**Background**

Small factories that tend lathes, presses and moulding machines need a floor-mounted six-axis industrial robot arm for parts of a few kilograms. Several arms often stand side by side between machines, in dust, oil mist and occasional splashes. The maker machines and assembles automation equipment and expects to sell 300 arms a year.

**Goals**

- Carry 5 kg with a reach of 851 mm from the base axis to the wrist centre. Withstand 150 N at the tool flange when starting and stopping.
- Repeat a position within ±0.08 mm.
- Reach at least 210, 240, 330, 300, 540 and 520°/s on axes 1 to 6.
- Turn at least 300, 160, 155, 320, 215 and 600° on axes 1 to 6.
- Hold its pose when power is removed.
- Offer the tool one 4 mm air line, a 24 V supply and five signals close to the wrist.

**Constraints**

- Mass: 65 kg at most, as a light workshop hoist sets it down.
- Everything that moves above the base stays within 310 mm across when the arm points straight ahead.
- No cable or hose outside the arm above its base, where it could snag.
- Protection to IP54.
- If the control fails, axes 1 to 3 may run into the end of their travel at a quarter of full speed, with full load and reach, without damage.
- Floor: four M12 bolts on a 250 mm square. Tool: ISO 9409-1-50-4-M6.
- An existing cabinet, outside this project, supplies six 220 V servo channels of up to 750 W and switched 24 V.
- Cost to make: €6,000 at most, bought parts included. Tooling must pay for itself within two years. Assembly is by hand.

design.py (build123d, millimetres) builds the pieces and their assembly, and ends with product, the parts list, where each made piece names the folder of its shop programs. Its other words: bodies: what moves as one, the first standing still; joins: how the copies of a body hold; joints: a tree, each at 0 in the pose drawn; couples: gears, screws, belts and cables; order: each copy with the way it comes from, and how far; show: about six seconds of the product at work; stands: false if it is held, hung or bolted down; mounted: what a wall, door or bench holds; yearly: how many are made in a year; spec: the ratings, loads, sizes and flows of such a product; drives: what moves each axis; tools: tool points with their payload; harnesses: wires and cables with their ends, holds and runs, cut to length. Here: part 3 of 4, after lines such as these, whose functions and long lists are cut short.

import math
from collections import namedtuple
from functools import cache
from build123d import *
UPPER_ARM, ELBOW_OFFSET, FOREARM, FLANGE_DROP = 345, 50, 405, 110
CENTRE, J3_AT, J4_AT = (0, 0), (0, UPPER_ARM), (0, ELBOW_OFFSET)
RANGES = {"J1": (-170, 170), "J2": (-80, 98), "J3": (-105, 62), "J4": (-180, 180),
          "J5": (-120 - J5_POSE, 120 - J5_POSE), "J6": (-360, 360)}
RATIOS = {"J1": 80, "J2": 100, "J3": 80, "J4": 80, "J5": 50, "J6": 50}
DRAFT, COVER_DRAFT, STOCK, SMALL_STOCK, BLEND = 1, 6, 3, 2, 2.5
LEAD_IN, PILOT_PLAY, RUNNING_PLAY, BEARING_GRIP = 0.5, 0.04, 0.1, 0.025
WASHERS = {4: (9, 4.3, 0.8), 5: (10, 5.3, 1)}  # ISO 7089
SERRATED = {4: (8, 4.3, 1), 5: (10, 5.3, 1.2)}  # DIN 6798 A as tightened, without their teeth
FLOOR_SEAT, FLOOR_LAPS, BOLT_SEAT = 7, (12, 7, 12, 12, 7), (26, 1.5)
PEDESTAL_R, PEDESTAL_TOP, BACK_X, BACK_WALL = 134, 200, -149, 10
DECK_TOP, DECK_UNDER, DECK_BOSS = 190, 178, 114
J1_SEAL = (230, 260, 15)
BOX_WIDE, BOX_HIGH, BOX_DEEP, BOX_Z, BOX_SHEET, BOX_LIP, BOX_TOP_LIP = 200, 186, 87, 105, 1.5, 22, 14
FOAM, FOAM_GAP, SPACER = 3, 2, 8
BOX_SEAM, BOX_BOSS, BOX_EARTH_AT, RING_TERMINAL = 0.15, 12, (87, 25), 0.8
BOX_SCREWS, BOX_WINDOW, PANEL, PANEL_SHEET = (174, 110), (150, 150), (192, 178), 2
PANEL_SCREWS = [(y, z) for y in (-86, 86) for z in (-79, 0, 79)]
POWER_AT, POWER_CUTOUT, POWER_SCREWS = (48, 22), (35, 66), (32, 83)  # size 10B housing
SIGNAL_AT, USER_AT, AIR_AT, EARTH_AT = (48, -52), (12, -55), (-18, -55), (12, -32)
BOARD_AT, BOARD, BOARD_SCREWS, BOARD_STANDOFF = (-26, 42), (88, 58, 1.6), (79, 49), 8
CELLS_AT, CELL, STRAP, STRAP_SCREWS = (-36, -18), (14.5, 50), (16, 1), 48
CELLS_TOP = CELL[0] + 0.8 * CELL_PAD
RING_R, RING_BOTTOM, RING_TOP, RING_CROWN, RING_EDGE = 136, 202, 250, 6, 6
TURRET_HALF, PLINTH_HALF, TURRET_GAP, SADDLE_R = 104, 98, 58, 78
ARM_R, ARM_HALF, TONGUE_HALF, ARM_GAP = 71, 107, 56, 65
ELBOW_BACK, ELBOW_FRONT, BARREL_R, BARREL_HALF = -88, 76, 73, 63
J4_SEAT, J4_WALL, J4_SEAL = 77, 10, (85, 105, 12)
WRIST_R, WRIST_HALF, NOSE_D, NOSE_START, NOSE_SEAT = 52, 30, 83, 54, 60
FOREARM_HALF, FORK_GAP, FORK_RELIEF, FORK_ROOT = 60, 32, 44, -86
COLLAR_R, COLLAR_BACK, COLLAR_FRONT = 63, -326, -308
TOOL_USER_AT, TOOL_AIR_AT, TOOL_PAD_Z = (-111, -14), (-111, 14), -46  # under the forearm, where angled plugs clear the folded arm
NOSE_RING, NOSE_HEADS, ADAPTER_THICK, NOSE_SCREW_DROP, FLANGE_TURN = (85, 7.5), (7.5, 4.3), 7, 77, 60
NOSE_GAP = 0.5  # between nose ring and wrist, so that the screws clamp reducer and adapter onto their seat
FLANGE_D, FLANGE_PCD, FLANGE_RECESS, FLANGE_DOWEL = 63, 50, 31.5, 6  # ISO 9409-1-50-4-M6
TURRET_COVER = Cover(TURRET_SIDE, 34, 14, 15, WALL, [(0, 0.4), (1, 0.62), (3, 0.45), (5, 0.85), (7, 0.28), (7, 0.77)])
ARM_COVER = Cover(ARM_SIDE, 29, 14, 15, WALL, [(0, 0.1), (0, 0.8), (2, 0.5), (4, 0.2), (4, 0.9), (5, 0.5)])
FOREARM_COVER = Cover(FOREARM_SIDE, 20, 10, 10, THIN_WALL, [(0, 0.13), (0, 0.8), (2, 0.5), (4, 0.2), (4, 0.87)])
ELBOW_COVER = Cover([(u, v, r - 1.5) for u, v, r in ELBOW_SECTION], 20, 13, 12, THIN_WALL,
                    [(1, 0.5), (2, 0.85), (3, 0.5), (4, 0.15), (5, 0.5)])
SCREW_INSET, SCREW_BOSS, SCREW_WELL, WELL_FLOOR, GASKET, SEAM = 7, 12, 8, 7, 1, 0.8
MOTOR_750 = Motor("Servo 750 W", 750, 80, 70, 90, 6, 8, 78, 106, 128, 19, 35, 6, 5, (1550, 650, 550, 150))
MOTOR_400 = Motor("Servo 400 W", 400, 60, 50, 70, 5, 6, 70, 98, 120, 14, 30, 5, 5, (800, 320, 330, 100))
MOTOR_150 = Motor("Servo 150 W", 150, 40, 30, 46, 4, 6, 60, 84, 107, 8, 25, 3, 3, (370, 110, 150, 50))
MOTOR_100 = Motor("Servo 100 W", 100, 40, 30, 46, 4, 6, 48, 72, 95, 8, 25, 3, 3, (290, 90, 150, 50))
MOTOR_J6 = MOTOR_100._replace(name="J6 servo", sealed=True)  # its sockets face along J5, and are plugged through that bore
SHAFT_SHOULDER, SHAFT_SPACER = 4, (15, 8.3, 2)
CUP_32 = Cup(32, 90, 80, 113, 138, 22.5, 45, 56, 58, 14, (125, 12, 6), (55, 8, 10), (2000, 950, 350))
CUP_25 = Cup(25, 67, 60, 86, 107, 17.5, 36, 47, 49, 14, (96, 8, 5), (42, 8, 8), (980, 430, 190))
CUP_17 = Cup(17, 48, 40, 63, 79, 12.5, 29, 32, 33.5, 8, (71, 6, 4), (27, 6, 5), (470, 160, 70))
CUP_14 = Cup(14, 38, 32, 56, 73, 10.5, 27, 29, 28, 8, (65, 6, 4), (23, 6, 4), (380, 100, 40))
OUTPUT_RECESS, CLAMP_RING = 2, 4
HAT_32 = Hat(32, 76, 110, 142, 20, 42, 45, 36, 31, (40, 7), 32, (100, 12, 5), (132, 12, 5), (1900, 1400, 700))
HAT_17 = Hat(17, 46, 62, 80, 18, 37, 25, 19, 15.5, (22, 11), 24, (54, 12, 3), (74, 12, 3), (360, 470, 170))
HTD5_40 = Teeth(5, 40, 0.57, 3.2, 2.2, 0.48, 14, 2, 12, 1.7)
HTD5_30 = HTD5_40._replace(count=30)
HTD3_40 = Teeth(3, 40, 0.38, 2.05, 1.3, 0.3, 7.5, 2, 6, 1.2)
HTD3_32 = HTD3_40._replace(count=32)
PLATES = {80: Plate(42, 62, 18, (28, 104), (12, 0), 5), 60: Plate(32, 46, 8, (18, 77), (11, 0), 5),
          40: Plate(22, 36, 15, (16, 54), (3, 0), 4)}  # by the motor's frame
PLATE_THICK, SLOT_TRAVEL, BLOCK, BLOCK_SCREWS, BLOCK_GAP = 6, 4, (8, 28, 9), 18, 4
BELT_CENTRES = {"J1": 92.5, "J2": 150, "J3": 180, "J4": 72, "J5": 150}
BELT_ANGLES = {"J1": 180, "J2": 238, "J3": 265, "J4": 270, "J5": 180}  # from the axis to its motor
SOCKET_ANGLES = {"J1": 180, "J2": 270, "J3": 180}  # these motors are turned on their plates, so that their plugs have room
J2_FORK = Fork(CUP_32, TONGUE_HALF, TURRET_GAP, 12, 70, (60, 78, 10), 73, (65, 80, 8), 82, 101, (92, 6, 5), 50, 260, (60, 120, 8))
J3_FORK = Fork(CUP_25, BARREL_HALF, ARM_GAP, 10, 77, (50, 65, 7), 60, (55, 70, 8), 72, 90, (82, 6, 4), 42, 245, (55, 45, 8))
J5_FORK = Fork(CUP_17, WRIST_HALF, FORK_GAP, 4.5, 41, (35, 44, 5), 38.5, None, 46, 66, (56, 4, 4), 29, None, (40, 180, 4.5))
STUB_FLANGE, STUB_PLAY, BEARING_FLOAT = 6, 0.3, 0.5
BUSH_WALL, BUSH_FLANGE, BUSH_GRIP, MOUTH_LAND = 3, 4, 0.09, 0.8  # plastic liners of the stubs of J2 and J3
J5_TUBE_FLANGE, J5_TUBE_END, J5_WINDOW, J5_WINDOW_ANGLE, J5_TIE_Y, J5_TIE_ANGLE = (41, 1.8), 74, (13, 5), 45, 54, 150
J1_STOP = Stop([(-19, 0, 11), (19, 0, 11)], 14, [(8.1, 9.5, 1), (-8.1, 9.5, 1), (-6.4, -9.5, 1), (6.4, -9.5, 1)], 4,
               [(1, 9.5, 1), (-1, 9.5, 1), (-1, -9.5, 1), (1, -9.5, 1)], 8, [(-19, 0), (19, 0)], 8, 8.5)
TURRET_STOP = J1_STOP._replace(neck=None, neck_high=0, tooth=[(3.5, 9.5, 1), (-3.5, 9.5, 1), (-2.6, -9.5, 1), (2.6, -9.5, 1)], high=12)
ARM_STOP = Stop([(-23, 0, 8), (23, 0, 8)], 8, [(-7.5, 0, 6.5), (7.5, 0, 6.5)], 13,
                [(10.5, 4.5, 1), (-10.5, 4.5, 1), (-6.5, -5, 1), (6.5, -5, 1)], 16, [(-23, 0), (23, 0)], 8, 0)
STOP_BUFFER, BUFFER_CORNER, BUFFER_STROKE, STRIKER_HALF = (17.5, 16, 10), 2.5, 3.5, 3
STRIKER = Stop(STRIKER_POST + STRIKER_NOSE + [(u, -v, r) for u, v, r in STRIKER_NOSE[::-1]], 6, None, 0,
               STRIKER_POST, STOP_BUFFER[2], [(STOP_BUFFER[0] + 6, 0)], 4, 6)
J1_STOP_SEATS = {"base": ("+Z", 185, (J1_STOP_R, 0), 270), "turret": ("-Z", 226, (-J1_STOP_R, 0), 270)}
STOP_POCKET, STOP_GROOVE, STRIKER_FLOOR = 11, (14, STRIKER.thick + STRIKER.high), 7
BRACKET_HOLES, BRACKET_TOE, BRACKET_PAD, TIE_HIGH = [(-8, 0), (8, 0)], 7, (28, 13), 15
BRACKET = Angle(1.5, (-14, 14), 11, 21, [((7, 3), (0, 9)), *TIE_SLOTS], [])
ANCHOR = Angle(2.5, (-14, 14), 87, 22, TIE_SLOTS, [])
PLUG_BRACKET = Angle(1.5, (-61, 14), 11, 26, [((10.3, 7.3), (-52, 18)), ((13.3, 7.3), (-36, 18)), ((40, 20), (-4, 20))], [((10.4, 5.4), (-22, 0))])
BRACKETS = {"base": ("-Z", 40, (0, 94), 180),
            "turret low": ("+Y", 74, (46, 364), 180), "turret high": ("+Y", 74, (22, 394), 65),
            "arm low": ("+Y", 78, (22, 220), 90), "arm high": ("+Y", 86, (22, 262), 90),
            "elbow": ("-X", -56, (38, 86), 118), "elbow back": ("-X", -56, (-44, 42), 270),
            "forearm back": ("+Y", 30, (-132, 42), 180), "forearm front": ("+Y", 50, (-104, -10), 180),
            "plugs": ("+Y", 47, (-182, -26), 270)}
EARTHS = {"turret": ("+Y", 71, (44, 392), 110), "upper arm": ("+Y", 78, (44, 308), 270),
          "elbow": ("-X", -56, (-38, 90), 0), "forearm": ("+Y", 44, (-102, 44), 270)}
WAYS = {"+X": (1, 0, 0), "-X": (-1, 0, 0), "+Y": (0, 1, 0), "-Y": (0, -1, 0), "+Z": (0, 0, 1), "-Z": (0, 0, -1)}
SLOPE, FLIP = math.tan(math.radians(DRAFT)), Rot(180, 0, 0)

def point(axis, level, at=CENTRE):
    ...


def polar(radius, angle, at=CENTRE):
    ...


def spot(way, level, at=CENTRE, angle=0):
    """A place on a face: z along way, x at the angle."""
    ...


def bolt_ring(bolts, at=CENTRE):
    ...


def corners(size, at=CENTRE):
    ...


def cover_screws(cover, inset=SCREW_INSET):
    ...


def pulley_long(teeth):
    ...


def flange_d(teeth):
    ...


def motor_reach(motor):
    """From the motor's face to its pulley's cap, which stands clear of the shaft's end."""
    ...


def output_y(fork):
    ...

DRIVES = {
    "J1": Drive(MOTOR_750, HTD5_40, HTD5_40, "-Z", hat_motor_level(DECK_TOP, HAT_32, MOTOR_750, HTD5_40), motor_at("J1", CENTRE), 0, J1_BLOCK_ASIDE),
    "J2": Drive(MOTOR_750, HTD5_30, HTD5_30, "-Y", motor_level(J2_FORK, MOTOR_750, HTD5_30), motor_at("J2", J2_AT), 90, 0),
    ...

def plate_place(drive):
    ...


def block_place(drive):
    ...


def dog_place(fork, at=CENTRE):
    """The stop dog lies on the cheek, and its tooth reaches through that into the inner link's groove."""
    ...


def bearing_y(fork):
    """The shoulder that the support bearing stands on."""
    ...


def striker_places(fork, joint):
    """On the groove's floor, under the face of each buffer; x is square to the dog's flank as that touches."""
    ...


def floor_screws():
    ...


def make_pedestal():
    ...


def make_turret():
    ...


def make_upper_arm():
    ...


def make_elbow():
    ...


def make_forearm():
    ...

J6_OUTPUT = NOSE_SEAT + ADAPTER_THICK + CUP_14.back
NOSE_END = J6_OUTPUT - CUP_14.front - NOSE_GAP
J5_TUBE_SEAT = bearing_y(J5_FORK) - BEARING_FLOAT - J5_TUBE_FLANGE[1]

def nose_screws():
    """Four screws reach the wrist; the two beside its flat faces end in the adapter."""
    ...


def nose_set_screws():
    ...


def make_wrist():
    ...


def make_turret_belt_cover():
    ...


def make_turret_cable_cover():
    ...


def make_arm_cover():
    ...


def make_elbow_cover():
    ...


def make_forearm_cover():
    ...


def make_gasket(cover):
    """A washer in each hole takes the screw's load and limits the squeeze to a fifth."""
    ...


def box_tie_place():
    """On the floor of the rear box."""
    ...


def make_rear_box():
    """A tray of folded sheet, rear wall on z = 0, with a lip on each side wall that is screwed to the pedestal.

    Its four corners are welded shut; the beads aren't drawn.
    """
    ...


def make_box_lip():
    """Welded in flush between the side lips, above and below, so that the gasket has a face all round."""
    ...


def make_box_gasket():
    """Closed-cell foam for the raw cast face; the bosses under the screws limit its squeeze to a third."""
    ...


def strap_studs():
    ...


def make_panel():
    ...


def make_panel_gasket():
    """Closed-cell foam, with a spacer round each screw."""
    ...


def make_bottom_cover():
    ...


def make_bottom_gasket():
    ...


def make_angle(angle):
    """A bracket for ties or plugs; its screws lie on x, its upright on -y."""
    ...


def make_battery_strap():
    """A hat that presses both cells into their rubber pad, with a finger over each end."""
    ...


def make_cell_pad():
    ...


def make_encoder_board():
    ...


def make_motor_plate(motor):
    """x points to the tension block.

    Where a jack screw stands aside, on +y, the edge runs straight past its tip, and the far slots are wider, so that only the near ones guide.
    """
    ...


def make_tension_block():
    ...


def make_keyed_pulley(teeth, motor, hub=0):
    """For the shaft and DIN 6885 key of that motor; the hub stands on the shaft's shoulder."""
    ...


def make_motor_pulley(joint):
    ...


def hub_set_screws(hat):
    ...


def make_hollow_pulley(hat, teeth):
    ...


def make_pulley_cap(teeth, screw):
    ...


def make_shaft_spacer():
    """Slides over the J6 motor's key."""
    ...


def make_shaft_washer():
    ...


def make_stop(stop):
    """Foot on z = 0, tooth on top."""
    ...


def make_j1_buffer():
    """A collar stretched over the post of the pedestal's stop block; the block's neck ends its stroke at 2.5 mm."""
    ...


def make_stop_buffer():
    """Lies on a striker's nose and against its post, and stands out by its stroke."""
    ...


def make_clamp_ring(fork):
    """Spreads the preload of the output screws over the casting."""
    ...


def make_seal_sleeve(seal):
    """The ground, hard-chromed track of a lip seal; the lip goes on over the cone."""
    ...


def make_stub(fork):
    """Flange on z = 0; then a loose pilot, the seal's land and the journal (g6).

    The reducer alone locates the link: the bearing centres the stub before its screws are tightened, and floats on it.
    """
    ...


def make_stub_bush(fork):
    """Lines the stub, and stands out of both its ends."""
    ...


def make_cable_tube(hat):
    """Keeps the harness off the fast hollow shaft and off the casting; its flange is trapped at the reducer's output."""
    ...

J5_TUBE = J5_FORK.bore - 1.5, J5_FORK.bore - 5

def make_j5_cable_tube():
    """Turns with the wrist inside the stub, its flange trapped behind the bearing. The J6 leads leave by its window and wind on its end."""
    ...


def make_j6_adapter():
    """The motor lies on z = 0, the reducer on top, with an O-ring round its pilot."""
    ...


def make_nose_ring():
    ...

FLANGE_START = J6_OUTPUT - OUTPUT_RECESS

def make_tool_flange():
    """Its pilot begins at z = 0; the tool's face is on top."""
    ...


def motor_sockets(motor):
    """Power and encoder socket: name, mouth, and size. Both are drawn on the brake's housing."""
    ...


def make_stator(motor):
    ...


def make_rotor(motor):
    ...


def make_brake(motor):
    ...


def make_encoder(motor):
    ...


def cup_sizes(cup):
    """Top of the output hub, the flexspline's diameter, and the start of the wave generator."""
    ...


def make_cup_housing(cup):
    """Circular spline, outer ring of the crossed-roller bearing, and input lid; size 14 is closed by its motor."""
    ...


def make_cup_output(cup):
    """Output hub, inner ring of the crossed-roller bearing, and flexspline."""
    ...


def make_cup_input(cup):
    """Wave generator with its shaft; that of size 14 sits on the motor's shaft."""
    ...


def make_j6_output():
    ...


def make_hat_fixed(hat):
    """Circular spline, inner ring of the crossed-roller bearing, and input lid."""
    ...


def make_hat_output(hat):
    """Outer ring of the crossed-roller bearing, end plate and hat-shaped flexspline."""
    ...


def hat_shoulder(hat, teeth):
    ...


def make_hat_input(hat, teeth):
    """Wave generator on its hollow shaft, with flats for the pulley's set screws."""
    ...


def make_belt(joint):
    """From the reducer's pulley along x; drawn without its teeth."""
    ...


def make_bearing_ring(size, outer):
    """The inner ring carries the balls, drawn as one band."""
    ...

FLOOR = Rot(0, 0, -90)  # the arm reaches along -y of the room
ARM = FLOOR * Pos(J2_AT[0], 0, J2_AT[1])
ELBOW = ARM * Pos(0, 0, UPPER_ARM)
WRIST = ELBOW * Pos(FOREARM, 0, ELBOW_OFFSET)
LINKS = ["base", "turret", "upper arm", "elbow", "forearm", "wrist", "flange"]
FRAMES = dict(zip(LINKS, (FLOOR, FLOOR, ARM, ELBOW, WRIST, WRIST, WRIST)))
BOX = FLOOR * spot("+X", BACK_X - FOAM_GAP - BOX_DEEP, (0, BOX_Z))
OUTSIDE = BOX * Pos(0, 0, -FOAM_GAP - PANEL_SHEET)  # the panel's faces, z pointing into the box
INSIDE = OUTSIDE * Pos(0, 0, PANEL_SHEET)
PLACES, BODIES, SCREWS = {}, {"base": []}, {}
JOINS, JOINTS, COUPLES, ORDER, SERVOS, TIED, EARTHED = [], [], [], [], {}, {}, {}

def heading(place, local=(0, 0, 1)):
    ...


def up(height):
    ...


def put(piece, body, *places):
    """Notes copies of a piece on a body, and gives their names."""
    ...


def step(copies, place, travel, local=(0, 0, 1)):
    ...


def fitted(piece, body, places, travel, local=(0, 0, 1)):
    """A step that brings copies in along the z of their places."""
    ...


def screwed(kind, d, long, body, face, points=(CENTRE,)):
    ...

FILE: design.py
def benched(name, steps, place, travel, local=(0, 0, 1)):
    """Steps done aside, and the step that brings the group in."""
    return [{"group": name, "steps": steps}, step([f"@{name}"], place, travel, local)]


def pressed(copy_step, host):
    JOINS.extend([copy, host, "press"] for copy in copy_step["put"])
    return copy_step


def hinge(name, on, moves, place, axis=(0, 0, 1)):
    JOINTS.append({"name": name, "type": "hinge", "on": on, "moves": moves, "at": list(place.position), "axis": heading(place, axis),
                   **({"range": RANGES[name]} if name in RANGES else {})})


def links(joint):
    return LINKS[int(joint[1]) - 1], LINKS[int(joint[1])]


def servo(joint, motor, place, spinning):
    """Steps that bring a servo onto its plate or adapter."""
    link, case = links(joint)[0], place * Rot(0, 0, SOCKET_ANGLES.get(joint, 0))
    SERVOS[joint] = motor, case, [put(f"{motor.name} {part}", *((spinning, place) if part == "rotor" else (link, case)))[0]
                                  for part in ("stator", "rotor", "brake", "encoder")]
    return [step(SERVOS[joint][2], place, 40, (0, 0, -1)),
            screwed("Cap", motor.screw, motor.flange + PLATE_THICK, link, place * up(-motor.flange) * FLIP, bolt_ring((motor.pcd, 4)))]


def reducer(joint, place, axis):
    """The three parts of a reducer, with the joint and the hinge of its wave generator."""
    outer, inner = links(joint)
    parts = [put(f"{joint} {part}", body, place)[0] for part, body in (("circular spline", outer), ("flexspline", inner), ("wave generator", f"{joint} input"))]
    hinge(joint, outer, inner, place, axis)
    hinge(f"{joint} input", outer, f"{joint} input", place, axis)
    COUPLES.append({"follows": f"{joint} input", "drive": joint, "ratio": -RATIOS[joint], "between": [parts[2], parts[1]], "unit": True})
    return parts


def capped(teeth, screw, body, place):
    return [fitted(f"Pulley cap {flange_d(teeth)}", body, place, 5), screwed("Button", screw, {3: 8, 5: 12}[screw], body, place * up(teeth.flange))]


def belt_drive(joint, pulley, driven, axis):
    """Motor, plate, pulley, belt and tensioner. The motor of a hollow reducer stands outside its plate and brings the belt with it."""
    drive, link, rotor = DRIVES[joint], links(joint)[0], f"{joint} rotor"
    motor, teeth, size, hollow = drive.motor, drive.pinion, PLATES[drive.motor.frame], joint in ("J1", "J4")
    plate, block = FRAMES[link] * plate_place(drive), FRAMES[link] * block_place(drive)
    face = plate * up(PLATE_THICK) * FLIP if hollow else plate
    middle = (face * up(motor_reach(motor) - teeth.wide / 2)).position
    toward = Vector(heading(FLOOR, point(drive.way, 0, polar(1, BELT_ANGLES[joint]))))
    belt = fitted(f"{joint} belt", link, Plane(middle - toward * BELT_CENTRES[joint], toward, heading(face)).location, 20)
    wheel = fitted(pulley, rotor, face * up(SHAFT_SHOULDER), 35)
    closing = [belt, *capped(teeth, motor.end_screw, rotor, face * up(motor_reach(motor)))]
    bench = [{"put": put(f"Motor plate {motor.frame}", link, face * up(PLATE_THICK) * FLIP)}, *servo(joint, motor, face, rotor), wheel]
    ORDER.extend(benched(f"{joint} motor", bench + closing * hollow, plate, motor.length + 50))
    ORDER.extend([fitted(f"Washer M{size.screw}", link, [plate * Pos(*p, PLATE_THICK) for p in corners(size.slots, size.slots_at)], 5),
                  screwed("Cap", size.screw, 16, link, plate * up(PLATE_THICK + WASHERS[size.screw][2]), corners(size.slots, size.slots_at))])
    jack = block * spot("+X", BLOCK[0] / 2, (0, BLOCK[2] / 2))
    ORDER.extend(benched(f"{joint} tensioner", [{"put": put("Tension block", link, block)}, fitted("Nut M4", link, jack * Rot(0, 0, 30), 5),
                                                 screwed("Cap", 4, 20, link, jack * up(20 - BLOCK[0] - BLOCK_GAP))], block, 30))
    ORDER.append(screwed("Cap", 4, 16, link, block * up(BLOCK[2]), [(0, side * BLOCK_SCREWS / 2) for side in (-1, 1)]))
    ORDER.extend(closing * (not hollow))
    hinge(rotor, link, rotor, Pos(face.position), axis)
    COUPLES.append({"follows": rotor, "drive": f"{joint} input", "between": [wheel["put"][0], driven], "belt": belt["put"][0]})


def hollow_joint(joint, hat, place, castings, wall, seal, sleeve, bench):
    """The reducer is bolted to the moving link on the bench."""
    (outer, inner), teeth = links(joint), DRIVES[joint].teeth
    hub, thread = place * up(hat_shoulder(hat, teeth)) * FLIP, hat.output_bolts[2]
    ORDER.append(pressed(fitted(f"{joint} seal sleeve", outer, sleeve, 30), f"{castings[0]}-1"))
    casting, pulley = put(castings[1], inner, FRAMES[inner]), fitted(f"{joint} hollow pulley", f"{joint} input", hub, 35)
    bench = [{"put": casting}, *bench, pressed(fitted(f"{joint} lip seal", inner, seal, 16), casting[0]),
             fitted(f"{joint} cable tube", inner, place * up(hat.long + 3 + hat.mouth[1]) * FLIP, 50),
             step(reducer(joint, place, (0, 0, 1)), place, 90, (0, 0, -1)),
             screwed("Cap", thread, {5: 30, 3: 25}[thread], inner, place * up(hat.front) * FLIP, bolt_ring(hat.output_bolts)),
             pulley, *[screwed("Set", 4, 6, f"{joint} input", hub * p * up(-0.4)) for p in hub_set_screws(hat)]]
    ORDER.extend(benched(inner, bench, place, 60))
    ORDER.append(screwed("Cap", thread, {5: 20, 3: 16}[thread], outer, place * up(-wall) * FLIP, bolt_ring(hat.fixed_bolts)))
    belt_drive(joint, f"{joint} motor pulley", pulley["put"][0], heading(place))


def j1_stop(link, piece):
    place = FLOOR * spot(*J1_STOP_SEATS[link])
    return [fitted(piece, link, place, 40), screwed("Cap", J1_STOP.thread, 20, link, place * up(J1_STOP.thick - J1_STOP.sunk), J1_STOP.screws)]


def fork_joint(joint, fork, casting, lengths, way_in):
    """The inner link slides into the fork, and the reducer comes in through the cheek on the belt side."""
    (outer, inner), cup, teeth = links(joint), fork.cup, DRIVES[joint].teeth
    frame, (flange_long, output_long) = FRAMES[inner], lengths
    place, link = frame * spot("-Y", output_y(fork)), put(casting, inner, frame)
    heads = place * up(-fork.wall) * FLIP
    if fork.stop_angle:
        seats = [frame * seat for seat in striker_places(fork, joint)]
        stops = [fitted("Striker", inner, seats, 20),
                 *[screwed("Cap", STRIKER.thread, 16, inner, seat * up(STOP_GROOVE[1] - STRIKER.sunk), STRIKER.screws) for seat in seats],
                 fitted("Stop buffer", inner, [seat * Pos(STOP_BUFFER[0] / 2, 0, STRIKER.thick) for seat in seats], 15)]
        JOINS.extend([buffer, striker, "glue"] for buffer, striker in zip(stops[-1]["put"], stops[0]["put"]))
        ORDER.extend(benched(inner, [{"put": link}, *stops], FLOOR, 180, way_in))
        output = [fitted(f"{joint} clamp ring", inner, heads, 130),
                  screwed("Cap", cup.output_bolts[2], output_long, inner, heads * up(CLAMP_RING), bolt_ring(cup.output_bolts))]
    else:
        ORDER.append(step(link, FLOOR, 120, way_in))
        output = [screwed("Button", cup.output_bolts[2], output_long, inner, heads, bolt_ring(cup.output_bolts))]
    pulley = fitted("J5 input pulley" if joint == "J5" else "Arm input pulley", f"{joint} input", place * up(cup.shoulder), 20)
    ORDER.extend([step(reducer(joint, place, (0, 0, -1)), place, 70),
                  screwed("Cap", cup.flange_bolts[2], flange_long, outer, place * up(cup.back), bolt_ring(cup.flange_bolts)), *output, pulley])
    belt_drive(joint, "Wrist motor pulley" if joint == "J5" else f"{joint} motor pulley", pulley["put"][0], heading(frame, (0, 1, 0)))
    ORDER.extend(capped(teeth, DRIVES[joint].motor.end_screw, f"{joint} input", place * up(cup.shoulder + pulley_long(teeth))))


def fork_support(joint, fork, castings, screw_long):
    """Bearing, seal, stub, stop dog and bush close the joint from the cable side."""
    (outer, inner), (cheek, link) = links(joint), (f"{casting}-1" for casting in castings)
    side = lambda y, at=CENTRE: FRAMES[inner] * spot("+Y", y, at)
    rings = [put(f"{joint} bearing {ring} ring", body, side(bearing_y(fork)))[0] for ring, body in (("inner", outer), ("outer", inner))]
    ORDER.append(step(rings, side(0), 70))
    JOINS.append([rings[1], link, "press"])
    if fork.seal:
        ORDER.append(pressed(fitted(f"{joint} lip seal", inner, side(fork.link) * FLIP, 60, (0, 0, -1)), link))
    ORDER.extend([fitted(f"{joint} stub", outer, side(fork.cheek + STUB_FLANGE) * FLIP, 60, (0, 0, -1)),
                  screwed("Cap", fork.bolts[2], screw_long, outer, side(fork.cheek + STUB_FLANGE), bolt_ring(fork.bolts)),
                  pressed(fitted("Blanking plug", outer, side(fork.cheek + STOCK, polar(*fork.zero[:2])), 10), cheek)])
    if fork.stop_angle:
        dog = FRAMES[inner] * dog_place(fork)
        ORDER.extend([fitted("Stop dog", outer, dog, 70, (0, 0, -1)), screwed("Cap", ARM_STOP.thread, 20, outer, dog * FLIP, ARM_STOP.screws),
                      pressed(fitted(f"{joint} stub bush", outer, side(fork.cheek + STUB_FLANGE + BUSH_FLANGE) * FLIP, 60, (0, 0, -1)), f"{joint} stub-1")])

def bracket(name, link, piece="Cable bracket", angle=BRACKET):
    """The anchor hangs under its shelf with its upright pointing up, beside the axis of J1."""
    seat = FRAMES[link] * spot(*BRACKETS[name])
    place = seat * up(angle.sheet) * Rot(0, 180, 0) if angle is ANCHOR else seat
    TIED[name] = put(piece, link, place)[0], place, angle
    return [step([TIED[name][0]], seat, 30), screwed("Button", 4, 8, link, seat * up(angle.sheet), BRACKET_HOLES)]


def earthed(link, d, long, face):
    """A serrated washer, the harness's ring and a screw of their own; the wire leaves along x."""
    ring = face * up(SERRATED[d][2])
    screw = screwed("Cap", d, long, link, ring * up(RING_TERMINAL))
    EARTHED[link] = screw["put"][0], d, ring
    return [fitted(f"Serrated washer M{d}", link, face, 5), screw]


def limiters(gasket, link, face, points):
    """The washers that are pushed into the holes of the gasket just laid."""
    return pressed(fitted("Washer M4", link, [face * Pos(*p) for p in points], 5), f"{gasket}-{len(PLACES[gasket])}")


def studs(piece, sheet, face, points):
    return pressed(fitted(piece, "base", [face * Pos(*p) for p in points], 12, (0, 0, -1)), sheet)


def covered(piece, gasket, cover, link, face, hand=1):
    """Gasket, cover and screws on a face of a link."""
    lid, out = face * up(hand * SEAM), (0, 0, hand)
    outward, points = face * (FLIP if hand < 0 else Location()), [(u, hand * v) for u, v in cover_screws(cover)]
    ORDER.extend([fitted(gasket, link, face * up((hand * SEAM - GASKET) / 2), 40, out), limiters(gasket, link, outward, points),
                  fitted(piece, link, lid, 40, out), screwed("Cap", 4, 16, link, outward * up(SEAM + WELL_FLOOR), points)])


# J1 to J5, from the base out; the open side of the two large seals faces the dirt
ORDER += [{"put": put("Pedestal", "base", FLOOR)}, *j1_stop("base", "Stop block"),
          pressed(fitted("J1 buffer", "base", FLOOR * spot(*J1_STOP_SEATS["base"]) * up(J1_STOP.thick + J1_STOP.neck_high), 15), "Stop block-1")]
hollow_joint("J1", HAT_32, FLOOR * up(DECK_TOP), ("Pedestal", "Turret"), DECK_TOP - DECK_UNDER,
             FLOOR * spot("-Z", RING_BOTTOM + J1_SEAL[2]), FLOOR * up(PEDESTAL_TOP), j1_stop("turret", "Turret stop"))
fork_joint("J2", J2_FORK, "Upper arm", (35, 30), WAYS["+Z"])
fork_support("J2", J2_FORK, ("Turret", "Upper arm"), 16)
fork_joint("J3", J3_FORK, "Elbow", (30, 25), WAYS["+Z"])
fork_support("J3", J3_FORK, ("Upper arm", "Elbow"), 16)
TOOL_USER, TOOL_AIR = (WRIST * spot("-Z", TOOL_PAD_Z, at) for at in (TOOL_USER_AT, TOOL_AIR_AT))
hollow_joint("J4", HAT_17, ELBOW * spot("+X", J4_SEAT, J4_AT), ("Elbow", "Forearm"), J4_WALL,
             WRIST * spot("-X", COLLAR_BACK + J4_SEAL[2]), ELBOW * spot("+X", J4_SEAT, J4_AT),
             [fitted("User socket", "forearm", TOOL_USER, 20), fitted("Air union", "forearm", TOOL_AIR, 20)])
fork_joint("J5", J5_FORK, "Wrist", (25, 12), WAYS["-Z"])

# J6: the wave generator is clamped on the motor's shaft between two spacers; motor, adapter, reducer and ring go into the wrist as one
ADAPTER, J6_PLACE = WRIST * up(-NOSE_SEAT) * FLIP, WRIST * up(-J6_OUTPUT)
NOSE = WRIST * up(-NOSE_END - NOSE_GAP) * FLIP
NOSE_SCREWED = NOSE * up(NOSE_RING[1] - NOSE_HEADS[1])
TOOL_FLANGE = WRIST * up(-FLANGE_START) * FLIP * Rot(0, 0, FLANGE_TURN)
J6_MOTOR = ADAPTER * Rot(0, 0, -90)
J6_HUB_END = J6_MOTOR * up(J6_OUTPUT - NOSE_SEAT - cup_sizes(CUP_14)[0] - 1 - RUNNING_PLAY)
*J6_GEAR, J6_GENERATOR = reducer("J6", J6_PLACE, (0, 0, -1))
PLACES["J6 wave generator"] = [J6_PLACE * Rot(0, 0, 90)]  # its keyway meets the motor's key
ORDER += benched("J6 drive", [{"put": put("J6 adapter", "wrist", ADAPTER)}, *servo("J6", MOTOR_J6, J6_MOTOR, "J6 input"),
                              fitted("Shaft spacer", "J6 input", J6_MOTOR * up(SHAFT_SHOULDER), 25), step([J6_GENERATOR], ADAPTER, 25),
                              fitted("Shaft spacer", "J6 input", J6_HUB_END, 5), fitted("Shaft washer", "J6 input", J6_HUB_END * up(SHAFT_SPACER[2]), 5),
                              screwed("Button", MOTOR_J6.end_screw, 8, "J6 input", J6_HUB_END * up(2 * SHAFT_SPACER[2])),
                              fitted("O-ring", "wrist", ADAPTER * up(ADAPTER_THICK - 0.4), 25), step(J6_GEAR, ADAPTER, 30),
                              fitted("Nose ring", "wrist", NOSE, 15), screwed("Cap", 4, 25, "wrist", NOSE_SCREWED, nose_screws()[1])], ADAPTER, 130)
J5_TUBE_PLACE = WRIST * spot("+Y", J5_TUBE_SEAT, angle=J5_WINDOW_ANGLE)
ORDER += [screwed("Cap", 4, 35, "wrist", NOSE_SCREWED, nose_screws()[0]),
          *[screwed("Set", 3, 5, "wrist", WRIST * place) for place in nose_set_screws()],
          fitted("Tool flange", "flange", TOOL_FLANGE, 15),
          screwed("Cap", 4, 10, "flange", TOOL_FLANGE * up(FLANGE_DROP - FLANGE_START - 10.5), bolt_ring(CUP_14.output_bolts)),
          screwed("Button", 3, 6, "flange", TOOL_FLANGE * spot("+X", FLANGE_D / 2, (0, OUTPUT_RECESS + 2))),
          pressed(fitted("J5 cable tube", "wrist", J5_TUBE_PLACE, 45), "Wrist-1")]
fork_support("J5", J5_FORK, ("Forearm", "Wrist"), 14)

# Cable brackets, earth screws and rear box; the harness is laid next, while the pedestal is open below and behind
ORDER += bracket("base", "base", "Cable anchor", ANCHOR)
for tie, link in zip(list(BRACKETS)[1:], ("turret", "turret", "upper arm", "upper arm", "elbow", "elbow", "forearm", "forearm")):
    ORDER += bracket(tie, link)
ORDER += bracket("plugs", "forearm", "Plug bracket", PLUG_BRACKET)
for link, pad in EARTHS.items():
    ORDER += earthed(link, 4, 8, FRAMES[link] * spot(*pad))
CLINCHED = [pressed({"put": put("Clinch nut", "base", *[BOX * Pos(y, z, BOX_SHEET) for y, z in PANEL_SCREWS if y * side > 0]),
                     "path": [heading(BOX, move) for move in ((0, 0, 10), (-30 * side, 0, 0), (0, 0, BOX_DEEP))]}, "Rear box-1") for side in (-1, 1)]
ORDER.append(fitted("Box gasket", "base", BOX * up(BOX_DEEP + (FOAM_GAP - FOAM) / 2), 10, (0, 0, -1)))
BOX_LIPS = BOX * up(BOX_DEEP - BOX_SHEET)
WELDED = fitted("Box lip", "base", [BOX_LIPS * Pos(0, side * (BOX_HIGH - BOX_TOP_LIP - BOX_SHEET) / 2) for side in (-1, 1)], 10)
JOINS.extend([copy, "Rear box-1", "weld"] for copy in WELDED["put"])
BOX_FLOOR = BOX * box_tie_place()
TIED["box"] = put("Cable bracket", "base", BOX_FLOOR)[0], BOX_FLOOR, BRACKET
ORDER += benched("rear box", [{"put": put("Rear box", "base", BOX)}, *CLINCHED, studs("Stud M4", "Rear box-1", BOX_FLOOR * up(-BOX_SHEET), BRACKET_HOLES),
                              WELDED, step([TIED["box"][0]], BOX_FLOOR, 30),
                              fitted("Nut M4", "base", [BOX_FLOOR * Pos(*p, BRACKET.sheet) for p in BRACKET_HOLES], 30)], BOX * FLIP, 20)
ORDER += [screwed("Cap", 5, 12, "base", BOX_LIPS * FLIP, corners(BOX_SCREWS)), *earthed("base", 5, 12, BOX_LIPS * Pos(*BOX_EARTH_AT) * Rot(0, 0, 270) * FLIP),
          fitted("Panel gasket", "base", BOX * up(-(FOAM_GAP + FOAM) / 2), 5, (0, 0, -1)),
          pressed(fitted("Spacer", "base", [BOX * FLIP * Pos(*p) for p in PANEL_SCREWS], 5), "Panel gasket-1")]

# Connector panel with sockets, board and cells
CELLS = [INSIDE * Pos(CELLS_AT[0], CELLS_AT[1] + side * CELL[0] / 2, CELLS_TOP - CELL[0] / 2) * Rot(0, 90, 0) for side in (-1, 1)]
EARTH_STUD, PANEL_EARTH = studs("Stud M4", "Panel-1", OUTSIDE, [EARTH_AT]), INSIDE * Pos(*EARTH_AT, SERRATED[4][2])
PANEL_STEPS = [{"put": put("Panel", "base", OUTSIDE)},
               pressed(fitted("Standoff", "base", [OUTSIDE * Pos(*p) for p in corners(BOARD_SCREWS, BOARD_AT)], 10, (0, 0, -1)), "Panel-1"),
               pressed(fitted("Clinch nut", "base", [INSIDE * Pos(*p) for p in corners(POWER_SCREWS, POWER_AT)], 10), "Panel-1"),
               studs("Stud M3", "Panel-1", OUTSIDE, strap_studs()), EARTH_STUD,
               fitted("Power socket", "base", OUTSIDE * Pos(*POWER_AT), 15, (0, 0, -1)),
               screwed("Cap", 4, 10, "base", OUTSIDE * Pos(*POWER_AT, -4) * FLIP, corners(POWER_SCREWS))]
for socket, thread, at in (("Encoder socket", 20, SIGNAL_AT), ("User socket", 16, USER_AT), ("Air union", 12, AIR_AT)):
    PANEL_STEPS += [fitted(socket, "base", OUTSIDE * Pos(*at) * FLIP, 20), fitted(f"Lock nut M{thread}", "base", INSIDE * Pos(*at), 15)]
PANEL_STEPS += [fitted("Encoder board", "base", OUTSIDE * Pos(*BOARD_AT, BOARD_STANDOFF), 10),
                screwed("Button", 3, 6, "base", OUTSIDE * Pos(*BOARD_AT, BOARD_STANDOFF + BOARD[2]), corners(BOARD_SCREWS)),
                fitted("Cell pad", "base", INSIDE * Pos(*CELLS_AT), 10),
                *[fitted("Cell", "base", cell, 10, (-1, 0, 0)) for cell in CELLS],
                fitted("Battery strap", "base", INSIDE * Pos(*CELLS_AT), 20),
                fitted("Nylon-insert nut M3", "base", [INSIDE * Pos(*p, STRAP[1]) for p in strap_studs()], 10),
                fitted("Serrated washer M4", "base", INSIDE * Pos(*EARTH_AT), 10), fitted("Nut M4", "base", PANEL_EARTH * up(RING_TERMINAL), 10)]
JOINS.append(["Cell pad-1", "Panel-1", "glue"])
ORDER += benched("panel", PANEL_STEPS, BOX * FLIP, 45)
ORDER.append(screwed("Button", 4, 8, "base", OUTSIDE * FLIP, PANEL_SCREWS))

# Covers
BOTTOM = FLOOR * up(FLOOR_SEAT - SEAM - PANEL_SHEET)
ORDER += [fitted("Bottom gasket", "base", FLOOR * up(FLOOR_SEAT - (SEAM + GASKET) / 2), 10, (0, 0, -1)),
          limiters("Bottom gasket", "base", FLOOR * up(FLOOR_SEAT) * FLIP, floor_screws()),
          fitted("Bottom cover", "base", BOTTOM, 20, (0, 0, -1)), screwed("Button", 4, 8, "base", BOTTOM * FLIP, floor_screws())]
covered("Turret belt cover", "Turret gasket", TURRET_COVER, "turret", FLOOR * spot("-Y", -TURRET_HALF))
covered("Turret cable cover", "Turret gasket", TURRET_COVER, "turret", FLOOR * spot("-Y", TURRET_HALF), -1)
for turn in (0, 180):
    covered("Arm cover", "Arm gasket", ARM_COVER, "upper arm", ARM * Rot(0, 0, turn) * spot("-Y", -ARM_HALF))
    covered("Forearm cover", "Forearm gasket", FOREARM_COVER, "forearm", WRIST * Rot(turn, 0, 0) * spot("-Y", -FOREARM_HALF))
covered("Elbow cover", "Elbow gasket", ELBOW_COVER, "elbow", ELBOW * spot("-X", ELBOW_BACK, angle=180))


# ================================================================ wiring
# Rails, all from the cabinet, whose two-channel stop circuit removes motor power and the 24 V that holds the brakes open:
#   U V W of each servo, 220 V: J1 and J2 4.7 A, J3 2.6 A, J4 1.6 A, J5 and J6 1.1 A; power socket, row by row, to the motor's power plug
#   brakes, 24 V 0.3 to 0.4 A each, switched by the axis' driver; the same row and plug
#   encoders, 5 V 0.6 A and six RS-485 pairs; encoder socket to the board's J1, and J2 to J7 to the encoder plugs
#   turn counters, 3.6 V; two cells to the board's J8 and J9
#   user, 24 V 0.5 A and signals, and one air line; from the panel to the forearm
#   earth: power socket to a stud on the panel, to each motor's frame, and to a screw through box and pedestal, and from there
#          to a screw on each link in turn; the wrist takes it through its motor's bare adapter, the covers through their screws
#   screens: encoder cores and user signals pass the arm in screened cables with a 600 V jacket; earthed at the panel, the screens carry no return
# The cabinet holds the mains fuses and limits each rail's current; the board has a fuse of its own.
BOARD_SOCKETS = {"J1": (16, -23), "J8": (-28, -23), "J9": (-16, -23),
                 **{f"J{2 + k}": (26 * (k % 3 - 1), 18 * (k // 3) - 2) for k in range(6)}}


def encoder_nets(axis):
    return ["+5V", "GND", f"D{axis}P", f"D{axis}N", "VBAT", "SCREEN"]


def cabinet_nets():
    return ["+5V_IN", "GND"] + [net for axis in range(1, 7) for net in encoder_nets(axis)[2:4]] + ["SCREEN"]


# Phase wire, brake wire and rated amps by the motor's watts
MOTOR_WIRES = {750: ("AWG20", "AWG24", 4.7), 400: ("AWG22", "AWG24", 2.6), 150: ("AWG24", "AWG26", 1.6), 100: ("AWG24", "AWG26", 1.1)}
BOND, DRAIN = (f"AWG{size} green-yellow flex PTFE 600 V" for size in (18, 26))
ENCODER_COLOURS = ("red", "black", "blue", "violet", "orange", "screen")
USER_COLOURS = ("white", "brown", "green", "yellow", "grey", "pink", "blue")  # IEC 61076-2-101, 8 pins; pin 8 takes the screen
NUMBERED = "a numbered sleeve on each lead"
# Room for the bundle beside each bracket; at some it runs up the upright, at the others along it.
BUNDLES = {"box": 15, "base": 14, "turret low": 6, "turret high": 14, "arm low": 13, "arm high": 12, "elbow": 12, "elbow back": 11,
           "forearm back": 11, "forearm front": 6}
UPRIGHT_TIES = ("base", "turret low", "elbow back")
BREAKOUTS = {"board": (FLOOR, (-160, -26, 112), (0, 0, -1)), "J3 motor": (ARM, (-28, 44, 162), (0, -3, -4))}
# Wire-to-wire plug pairs: housing, what holds it, frame, place, and the way in which the arm's harness leaves; the pins lie along x.
# In the forearm the arm's half latches into the plug bracket; no two pairs there fit each other.
PLUG_HOLDER = TIED["plugs"][:2]
PAIRS = {"user": ("DF11 2x4", "Rear box-1", FLOOR, (-222, -36, 17), (0, 1, 0)),
         "tool": ("DF11 2x4", *PLUG_HOLDER, (*PLUG_BRACKET.foot_windows[0][1], 0), (0, 0, 1)),
         **{name: (plug, *PLUG_HOLDER, (x, 4 - PLUG_BRACKET.back, z), (0, -1, 0))
            for name, plug, (_, (x, z)) in zip(("m6", "e6"), ("Micro-Fit 2x3", "Micro-Fit 2x4"), PLUG_BRACKET.windows)}}
# From, to, free length, and where the fitter leads the run, in the frame of a link.
# These runs wear a loose braided sleeve: the panel's service loops, with which it can be laid flat behind the box, and the trunk.
# J1 and J4 twist the trunk between two ties that point along the axis, by 500 degrees a metre at most.
SLEEVED_RUNS = [
    ("power", "box", 270, FLOOR, [(-200, 48, 127), (-178, 30, 110), (-176, -12, 88), (-182, -42, 60), (-202, -12, 34)]),
    ("board", "box", 200, FLOOR, [(-163, -48, 80), (-185, -62, 45), (-208, -18, 28)]),
    ("box", "base", 248, FLOOR, [(-148, 57, 42), (-100, 60, 38), (-50, 54, 24), (-17, 33, 18), (-2, 8, 28)]),
    ("base", "turret high", 373, FLOOR, [(0, -2, 150), (-3, 5, 232), (-16, 36, 292), (-14, 58, 332), (-8, 76, 364)]),
    ("turret high", "arm low", 435, ARM, [(-76, 100, -8), (-48, 118, 10), (-14, 108, 6), (0, 70, 0), (0, 22, 10), (10, 10, 65), (18, 36, 130), (8, 76, 170)]),
    ("arm low", "arm high", 44, ARM, []),
    ("arm high", "elbow", 284, ELBOW, [(8, 114, -42), (3, 98, -4), (0, 60, 5), (-18, 26, 16), (-54, 24, 40)]),
    ("elbow", "elbow back", 126, ELBOW, [(-76, 5, 94), (-88, -14, 87), (-96, -24, 66), (-90, -27, 48)]),
    ("elbow back", "forearm back", 362, ELBOW, [(-10, -14, 46), (50, -1, 50), (120, 1, 50), (190, 22, 64), (245, 42, 75)]),
]
BRANCHES = [
    ("user", "box", 82, FLOOR, []),
    ("air", "box", 240, FLOOR, [(-200, -28, 52), (-192, -64, 68), (-205, -86, 45), (-215, -60, 24), (-212, -10, 24)]),
    ("earth", "power", 95, FLOOR, [(-226, 16, 100), (-208, 34, 116)]),
    ("base earth", "box", 155, FLOOR, [(-170, 84, 92), (-195, 55, 55), (-205, 28, 42)]),
    *[(f"b{axis}", "board", 85 if axis < 4 else 98, FLOOR, []) for axis in range(1, 7)],
    ("box", "m1", 115, FLOOR, [(-198, 16, 38), (-180, 4, 46)]),
    ("box", "e1", 130, FLOOR, [(-200, 10, 36), (-180, -10, 44)]),
    ("turret high", "turret earth", 66, FLOOR, [(26, 82, 424)]),
    ("turret high", "turret low", 140, FLOOR, [(20, 96, 423), (44, 106, 417), (52, 114, 385), (48, 106, 358)]),
    ("turret low", "m2", 130, FLOOR, [(54, 48, 342), (82, 14, 320)]),
    ("turret low", "e2", 130, FLOOR, [(54, 52, 344), (84, 24, 328)]),
    ("arm high", "upper arm earth", 66, ARM, []),
    ("arm low", "J3 motor", 148, ARM, [(-16, 100, 244), (-34, 80, 205)]),
    ("J3 motor", "m3", 100, ARM, [(-24, 14, 120), (-22, -4, 106)]),
    ("J3 motor", "e3", 115, ARM, [(-24, 26, 124), (-12, 4, 106)]),
    ("elbow", "elbow earth", 60, ELBOW, []),
    ("elbow back", "m4", 76, ELBOW, [(-44, -14, 36)]),
    ("elbow back", "e4", 72, ELBOW, [(-44, -18, 32)]),
    ("forearm back", "forearm earth", 40, WRIST, []),
    ("forearm back", "m5", 82, WRIST, [(-104, 30, 10)]),
    ("forearm back", "e5", 80, WRIST, [(-103, 29, 16)]),
    ("forearm back", "tool", 146, WRIST, [(-102, 58, 10), (-124, 68, -8), (-164, 70, -6)]),
    ("forearm back", "tool air", 86, WRIST, [(-106, 32, 10), (-108, 18, -12)]),
    ("forearm back", "m6", 90, WRIST, [(-112, 58, 24), (-136, 66, 25)]),
    ("forearm back", "e6", 138, WRIST, [(-98, 54, 14), (-122, 66, 0)]),
]
# At J5 the leads lie in a spiral round the tube, like a clock spring, and only bend as the wrist winds them up.
# Radius, angle from the tube's window, y
J5_OUTLET, J5_SPIRAL_LONG = [(7, 220, 38), (9, 300, 51), (14, 20, 54), (18, 60, 55), (17, 105, 54)], 300
J5_SPIRAL = [(20, 200, 55), (28, 245, 56), (36, 290, 58), (40, 330, 60), (41, 380, 62), (40, 430, 64), (39, 480, 65), (62, 550, 65)]


def where(place, local=(0, 0, 0)):
    return [round(v, 2) for v in (place * Pos(local)).position]


def wire_end(on, by, place, local=(0, 0, 0), out=(0, 0, 1), row=(1, 0, 0), **more):
    return {"on": on, "by": by, "at": where(place, local), "out": heading(place, out), "row": heading(place, row), **more}


def board_end(reference, **more):
    return {"board": "Encoder board-1", "ref": reference, **more}


def pair_end(name, mates=None):
    """The arm harness's half of a plug pair, or the half that mates with it."""
    plug, on, frame, at, out = PAIRS[name]
    end = wire_end(on, plug, frame, at, out, keyed=NUMBERED)
    return end | {"out": [-v for v in end["out"]], "mates": f"Arm.{name}"} if mates else end


def motor_wires(axis, source, earth=None):
    """Phases, earth and brake, to the pins of the motor's plug; source gives the pin that each comes from."""
    phase, brake, amps = MOTOR_WIRES[SERVOS[f"J{axis}"][0].watts]
    wires = [(f"{net}{axis}", f"{phase} {colour} flex PTFE 600 V", amps) for net, colour in zip("UVW", ("red", "white", "black"))]
    wires += [("PE", BOND if axis == 6 else f"{phase} green-yellow flex PTFE 600 V", 0)]
    wires += [(f"BRAKE{axis}{pole}", f"{brake} {colour} flex PTFE 600 V", 0.4) for pole, colour in (("", "brown"), ("_0V", "blue"))]
    return [[net, earth if earth and net == "PE" else source(pin), f"m{axis}.{pin}", wire, load] for pin, (net, wire, load) in enumerate(wires, 1)]


def motor_ends(axis):
    """The plugs for power and encoder."""
    motor, case, copies = SERVOS[f"J{axis}"]
    return [wire_end(copies[2], plug, case, mouth, (1, 0, 0), (0, 0, 1)) for plug, mouth, _ in motor_sockets(motor)]


def encoder_cable(axis, source, size, d):
    return {"kind": f"5x{size} screened twisted pair PTFE robot cable 600 V", "d": d, "from": source, "to": f"e{axis}",
            "cores": [[net, str(pin), str(pin), colour, 0.1 * (pin < 3)] for pin, (net, colour) in enumerate(zip(encoder_nets(axis), ENCODER_COLOURS), 1)]}


def tie_hold(name):
    copy, place, angle = TIED[name]
    return {"tie": copy, "at": where(place, (0, -angle.back - BUNDLES[name] / 2, TIE_HIGH)),
            "along": heading(place, (0, 0, 1) if name in UPRIGHT_TIES else (1, 0, 0))}


def arm_harness():
    """Power, brake and encoder of all six motors, the links' earth, the user's cable and the air line.

    It is crimped and tested on the bench, and drawn in from the base; its plugs pass the tubes one after the other.
    The two latching housings for J6 are too wide for the J4 tube, and go onto their contacts in the forearm.
    """
    ends = {"power": wire_end("Panel-1", "heavy-duty 42", OUTSIDE, (*POWER_AT, 10), drawn="Power socket-1", amps=10),
            "air": wire_end("Air union-2", "fitting", OUTSIDE, (*AIR_AT, 14)),
            "earth": wire_end(EARTH_STUD["put"][0], "ring M4", PANEL_EARTH, out=(0, 1, 0), row=(0, 0, 1)),
            "tool air": wire_end("Air union-1", "fitting", TOOL_AIR * FLIP, (0, 0, 14)),
            **{f"{link} earth": wire_end(screw, f"ring M{d}", ring, out=(1, 0, 0), row=(0, 0, 1)) for link, (screw, d, ring) in EARTHED.items()},
            **{name: pair_end(name) for name in PAIRS}}
    for name in ("m6", "e6"):
        ends[name]["fitted_in_place"] = True
    wires = [["PE", f"power.PE{k}", f"{end}.1", "1.5 mm2 green-yellow"] for k, end in ((1, "earth"), (2, "base earth"))]
    wires += [["PE", f"{inner} earth.1", f"{outer} earth.1", BOND] for inner, outer in zip(LINKS, EARTHS)]
    wires.append(["PE", "power.40", "user.8", DRAIN])
    user = list(enumerate(USER_COLOURS, 1))
    wires += [[f"USER{pin}", f"user.{pin}", f"tool.{pin}", f"AWG26 {colour} flex PTFE 600 V", 0.5] for pin, colour in user[:2]]
    cables = [{"kind": "PU hose 4x2.5", "d": 4, "from": "air", "to": "tool air"},
              {"kind": "5x0.08 screened twisted pair PTFE robot cable 600 V", "d": 3.4, "from": "user", "to": "tool",
               "cores": [[f"USER{pin}", str(pin), str(pin), colour, 0.5] for pin, colour in user[2:]] + [["PE", "8", "8", "screen", 0]]}]
    for axis in range(1, 7):
        if axis < 6:
            ends[f"m{axis}"], ends[f"e{axis}"] = motor_ends(axis)
        ends[f"b{axis}"] = board_end(f"J{axis + 1}", keyed=NUMBERED)
        wires += motor_wires(axis, lambda pin: f"power.{6 * (axis - 1) + pin}", "forearm earth.1" if axis == 6 else None)
        cables.append(encoder_cable(axis, f"b{axis}", 0.08, 3.4))
    holds = {name: tie_hold(name) for name in BUNDLES if name != "forearm front"}
    holds |= {name: {"at": where(frame, at), "along": heading(frame, along)} for name, (frame, at, along) in BREAKOUTS.items()}
    runs = [{"via": [start, length, *[where(frame, p) for p in points], end], **cover}
            for table, cover in ((SLEEVED_RUNS, {"cover": "braid"}), (BRANCHES, {})) for start, end, length, frame, points in table]
    return {"name": "Arm", "after": EARTHED["base"][0], "ends": ends, "holds": holds, "runs": runs, "wires": wires, "cables": cables}


def wrist_leads():
    """Plugged into the J6 motor through the open bore of J5 once the drive is home; tube, bearing and stub are threaded over them.

    Then they are tied to the tube, wound round it, and tied again before the plug bracket.
    """
    later = {"after": EARTHED["base"][0]}
    on_tube = lambda radius, angle, y: where(J5_TUBE_PLACE, (*polar(radius, angle), y - J5_TUBE_SEAT))
    tie = {"tie": "J5 cable tube-1", "at": on_tube((J5_TUBE[0] + BUNDLES["forearm front"]) / 2, J5_TIE_ANGLE, J5_TIE_Y),
           "along": heading(J5_TUBE_PLACE * Rot(0, 0, J5_TIE_ANGLE), (0, 1, 0))}
    notch = {"at": where(PLUG_HOLDER[1], (-10, -PLUG_BRACKET.back, TIE_HIGH + 2)), "along": heading(PLUG_HOLDER[1], (0, 1, 0))}
    return {"name": "Wrist leads", "after": "Tool flange-1",
            "ends": {**dict(zip(("motor", "encoder"), motor_ends(6))), **{name: pair_end(name, mates=True) | later for name in ("m6", "e6")}},
            "holds": {"wrist": tie | later, "forearm front": tie_hold("forearm front") | later, "notch": notch},
            "runs": [*[{"via": [end, long, *[on_tube(*p) for p in J5_OUTLET], "wrist"], "cover": "braid"} for end, long in (("motor", 86), ("encoder", 98))],
                     {"via": ["wrist", J5_SPIRAL_LONG, *[on_tube(*p) for p in J5_SPIRAL], "forearm front", 69, "notch"], "cover": "braid"},
                     *[["notch", long, where(WRIST, (-214, 60, z)), end] for end, long, z in (("m6", 98, 5), ("e6", 104, -3))]],
            "wires": motor_wires(6, lambda pin: f"motor.{pin}"), "cables": [encoder_cable(6, "encoder", 0.05, 2.6)]}


def user_lead(name, socket, on, face, long, frame, points):
    """From an M12 socket to its plug pair, so that the socket stays in place when the harness is drawn."""
    return {"name": f"{name.capitalize()} lead", "after": EARTHED["base"][0],
            "ends": {"socket": wire_end(on, "M12 8", face, (0, 0, 13), drawn=socket), "plug": pair_end(name, mates=True)},
            "runs": [{"via": ["socket", long, *[where(frame, p) for p in points], "plug"], "cover": "braid"}],
            "wires": [[f"USER{pin}", f"socket.{pin}", f"plug.{pin}", f"AWG26 {colour} flex PTFE 600 V", 0.5] for pin, colour in enumerate(USER_COLOURS, 1)]
            + [["PE", "socket.8", "plug.8", DRAIN]]}


def cabinet_lead():
    colours = ["red 0.25 mm2", "black 0.25 mm2"] + ["blue", "violet"] * 6 + ["screen"]
    return {"name": "Encoder lead", "after": "Encoder board-1",
            "ends": {"board": board_end("J1"), "socket": wire_end("Panel-1", "M23 17", OUTSIDE, (*SIGNAL_AT, 12), drawn="Encoder socket-1")},
            "runs": [["board", 145, where(FLOOR, (-188, 2, 110)), where(FLOOR, (-190, 36, 68)), "socket"]],
            "cables": [{"kind": "14x0.08 screened twisted pair PTFE cable 600 V", "d": 5, "from": "board", "to": "socket",
                        "cores": [[net, str(pin), str(pin), colour, 0.6 * (pin < 3)] for pin, (net, colour) in enumerate(zip(cabinet_nets(), colours), 1)]}]}


def cell_lead(k):
    return {"name": f"Cell lead {k + 1}", "after": "Battery strap-1",
            "ends": {"cell": wire_end(f"Cell-{k + 1}", "lead", CELLS[k], (0, 0, -CELL[1] / 2), (0, 0, -1), pitch=2),
                     "board": board_end(f"J{8 + k}", keyed="either cell may take either socket")},
            "runs": [{"via": ["cell", 70, where(FLOOR, (-214, -72 + 8 * k, 102 + 8 * k)), "board"], "cover": "twisted"}],
            "wires": [[f"CELL_{'AB'[k]}", "cell.1", "board.1", "AWG26 red", 0.01], ["GND", "cell.2", "board.2", "AWG26 black", 0.01]]}


HARNESSES = [arm_harness(), wrist_leads(),
             user_lead("tool", "User socket-1", "Forearm-1", TOOL_USER * FLIP, 134, WRIST, [(-128, -12, -26), (-172, 0, -28), (-183, 20, -10)]),
             user_lead("user", "User socket-2", "Panel-1", OUTSIDE * Pos(*USER_AT), 210, FLOOR, [(-208, 0, 62), (-208, -50, 70), (-222, -86, 48), (-224, -72, 20)]),
             cabinet_lead(), cell_lead(0), cell_lead(1)]


# ================================================================ assembly
def placed(piece, part):
    return [place * part for place in PLACES[piece]]


if __name__ == "__main__":
    assembly = Compound(children=[
        *placed("Pedestal", make_pedestal()),  # Pedestal
        *placed("Turret", make_turret()),  # Turret
        *placed("Upper arm", make_upper_arm()),  # Upper arm
        *placed("Elbow", make_elbow()),  # Elbow
        *placed("Forearm", make_forearm()),  # Forearm
        *placed("Wrist", make_wrist()),  # Wrist
        *placed("Turret belt cover", make_turret_belt_cover()),  # Turret belt cover
        *placed("Turret cable cover", make_turret_cable_cover()),  # Turret cable cover
        *placed("Arm cover", make_arm_cover()),  # Arm cover
        *placed("Elbow cover", make_elbow_cover()),  # Elbow cover
        *placed("Forearm cover", make_forearm_cover()),  # Forearm cover
        *placed("Turret gasket", make_gasket(TURRET_COVER)),  # Turret gasket
        *placed("Arm gasket", make_gasket(ARM_COVER)),  # Arm gasket
        *placed("Elbow gasket", make_gasket(ELBOW_COVER)),  # Elbow gasket
        *placed("Forearm gasket", make_gasket(FOREARM_COVER)),  # Forearm gasket
        *placed("Panel gasket", make_panel_gasket()),  # Panel gasket
        *placed("Stop buffer", make_stop_buffer()),  # Stop buffer
        *placed("J1 buffer", make_j1_buffer()),  # J1 buffer
        *placed("Stop block", make_stop(J1_STOP)),  # Stop block
        *placed("Turret stop", make_stop(TURRET_STOP)),  # Turret stop
        *placed("Striker", make_stop(STRIKER)),  # Striker
        *placed("Stop dog", make_stop(ARM_STOP)),  # Stop dog
        *placed("Rear box", make_rear_box()),  # Rear box
        *placed("Box lip", make_box_lip()),  # Box lip
        *placed("Panel", make_panel()),  # Panel
        *placed("Bottom cover", make_bottom_cover()),  # Bottom cover
        *placed("Cable bracket", make_angle(BRACKET)),  # Cable bracket
        *placed("Cable anchor", make_angle(ANCHOR)),  # Cable anchor
        *placed("Plug bracket", make_angle(PLUG_BRACKET)),  # Plug bracket
        *placed("Battery strap", make_battery_strap()),  # Battery strap
        *placed("Encoder board", make_encoder_board()),  # Encoder board
        *placed("Motor plate 80", make_motor_plate(MOTOR_750)),  # Motor plate 80
        *placed("Motor plate 60", make_motor_plate(MOTOR_400)),  # Motor plate 60
        *placed("Motor plate 40", make_motor_plate(MOTOR_100)),  # Motor plate 40
        *placed("Tension block", make_tension_block()),  # Tension block
        *placed("J1 motor pulley", make_motor_pulley("J1")),  # J1 motor pulley
        *placed("J2 motor pulley", make_motor_pulley("J2")),  # J2 motor pulley
        *placed("J3 motor pulley", make_motor_pulley("J3")),  # J3 motor pulley
        *placed("J4 motor pulley", make_motor_pulley("J4")),  # J4 motor pulley
        *placed("Wrist motor pulley", make_motor_pulley("J5")),  # Wrist motor pulley
        *placed("Arm input pulley", make_keyed_pulley(HTD5_30, MOTOR_400)),  # Arm input pulley
        *placed("J5 input pulley", make_keyed_pulley(HTD3_40, MOTOR_100)),  # J5 input pulley
        *placed("J1 hollow pulley", make_hollow_pulley(HAT_32, HTD5_40)),  # J1 hollow pulley
        *placed("J4 hollow pulley", make_hollow_pulley(HAT_17, HTD3_40)),  # J4 hollow pulley
        *placed("Pulley cap 69", make_pulley_cap(HTD5_40, 5)),  # Pulley cap 69
        *placed("Pulley cap 53", make_pulley_cap(HTD5_30, 5)),  # Pulley cap 53
        *placed("Pulley cap 43", make_pulley_cap(HTD3_40, 3)),  # Pulley cap 43
        *placed("Pulley cap 36", make_pulley_cap(HTD3_32, 3)),  # Pulley cap 36
        *placed("Shaft spacer", make_shaft_spacer()),  # Shaft spacer
        *placed("Shaft washer", make_shaft_washer()),  # Shaft washer
        *placed("J2 clamp ring", make_clamp_ring(J2_FORK)),  # J2 clamp ring
        *placed("J3 clamp ring", make_clamp_ring(J3_FORK)),  # J3 clamp ring
        *placed("J1 seal sleeve", make_seal_sleeve(J1_SEAL)),  # J1 seal sleeve
        *placed("J4 seal sleeve", make_seal_sleeve(J4_SEAL)),  # J4 seal sleeve

        *placed("J2 stub", make_stub(J2_FORK)),  # J2 stub
        *placed("J3 stub", make_stub(J3_FORK)),  # J3 stub
        *placed("J5 stub", make_stub(J5_FORK)),  # J5 stub
        *placed("J2 stub bush", make_stub_bush(J2_FORK)),  # J2 stub bush
        *placed("J3 stub bush", make_stub_bush(J3_FORK)),  # J3 stub bush
        *placed("J1 cable tube", make_cable_tube(HAT_32)),  # J1 cable tube
        *placed("J4 cable tube", make_cable_tube(HAT_17)),  # J4 cable tube
        *placed("J5 cable tube", make_j5_cable_tube()),  # J5 cable tube
        *placed("J6 adapter", make_j6_adapter()),  # J6 adapter
        *placed("Nose ring", make_nose_ring()),  # Nose ring
        *placed("Cell pad", make_cell_pad()),  # Cell pad
        *placed("Tool flange", make_tool_flange()),  # Tool flange
        *placed("Bottom gasket", make_bottom_gasket()),  # Bottom gasket
        *placed("Box gasket", make_box_gasket()),  # Box gasket
        *placed("Servo 750 W stator", make_stator(MOTOR_750)),  # Servo 750 W stator
        *placed("Servo 750 W rotor", make_rotor(MOTOR_750)),  # Servo 750 W rotor
        *placed("Servo 750 W brake", make_brake(MOTOR_750)),  # Servo 750 W brake
        *placed("Servo 750 W encoder", make_encoder(MOTOR_750)),  # Servo 750 W encoder
        *placed("Servo 400 W stator", make_stator(MOTOR_400)),  # Servo 400 W stator
        *placed("Servo 400 W rotor", make_rotor(MOTOR_400)),  # Servo 400 W rotor
        *placed("Servo 400 W brake", make_brake(MOTOR_400)),  # Servo 400 W brake
        *placed("Servo 400 W encoder", make_encoder(MOTOR_400)),  # Servo 400 W encoder
        *placed("Servo 100 W stator", make_stator(MOTOR_100)),  # Servo 100 W stator
        *placed("Servo 100 W rotor", make_rotor(MOTOR_100)),  # Servo 100 W rotor
        *placed("Servo 100 W brake", make_brake(MOTOR_100)),  # Servo 100 W brake
        *placed("Servo 100 W encoder", make_encoder(MOTOR_100)),  # Servo 100 W encoder
        *placed("Servo 150 W stator", make_stator(MOTOR_150)),  # Servo 150 W stator
        *placed("Servo 150 W rotor", make_rotor(MOTOR_150)),  # Servo 150 W rotor
        *placed("Servo 150 W brake", make_brake(MOTOR_150)),  # Servo 150 W brake
        *placed("Servo 150 W encoder", make_encoder(MOTOR_150)),  # Servo 150 W encoder
        *placed("J6 servo stator", make_stator(MOTOR_J6)),  # J6 servo stator
        *placed("J6 servo rotor", make_rotor(MOTOR_J6)),  # J6 servo rotor
        *placed("J6 servo brake", make_brake(MOTOR_J6)),  # J6 servo brake
        *placed("J6 servo encoder", make_encoder(MOTOR_J6)),  # J6 servo encoder
        *placed("J1 circular spline", make_hat_fixed(HAT_32)),  # J1 circular spline
        *placed("J1 flexspline", make_hat_output(HAT_32)),  # J1 flexspline
        *placed("J1 wave generator", make_hat_input(HAT_32, HTD5_40)),  # J1 wave generator
        *placed("J2 circular spline", make_cup_housing(CUP_32)),  # J2 circular spline
        *placed("J2 flexspline", make_cup_output(CUP_32)),  # J2 flexspline
        *placed("J2 wave generator", make_cup_input(CUP_32)),  # J2 wave generator
        *placed("J3 circular spline", make_cup_housing(CUP_25)),  # J3 circular spline
        *placed("J3 flexspline", make_cup_output(CUP_25)),  # J3 flexspline
        *placed("J3 wave generator", make_cup_input(CUP_25)),  # J3 wave generator
        *placed("J4 circular spline", make_hat_fixed(HAT_17)),  # J4 circular spline
        *placed("J4 flexspline", make_hat_output(HAT_17)),  # J4 flexspline
        *placed("J4 wave generator", make_hat_input(HAT_17, HTD3_40)),  # J4 wave generator
        *placed("J5 circular spline", make_cup_housing(CUP_17)),  # J5 circular spline
        *placed("J5 flexspline", make_cup_output(CUP_17)),  # J5 flexspline
        *placed("J5 wave generator", make_cup_input(CUP_17)),  # J5 wave generator
        *placed("J6 circular spline", make_cup_housing(CUP_14)),  # J6 circular spline
        *placed("J6 flexspline", make_j6_output()),  # J6 flexspline
        *placed("J6 wave generator", make_cup_input(CUP_14)),  # J6 wave generator
        *placed("J1 belt", make_belt("J1")),  # J1 belt
        *placed("J2 belt", make_belt("J2")),  # J2 belt
        *placed("J3 belt", make_belt("J3")),  # J3 belt
        *placed("J4 belt", make_belt("J4")),  # J4 belt
        *placed("J5 belt", make_belt("J5")),  # J5 belt
        *placed("J2 bearing inner ring", make_bearing_ring(J2_FORK.bearing, outer=False)),  # J2 bearing inner ring
        *placed("J2 bearing outer ring", make_bearing_ring(J2_FORK.bearing, outer=True)),  # J2 bearing outer ring
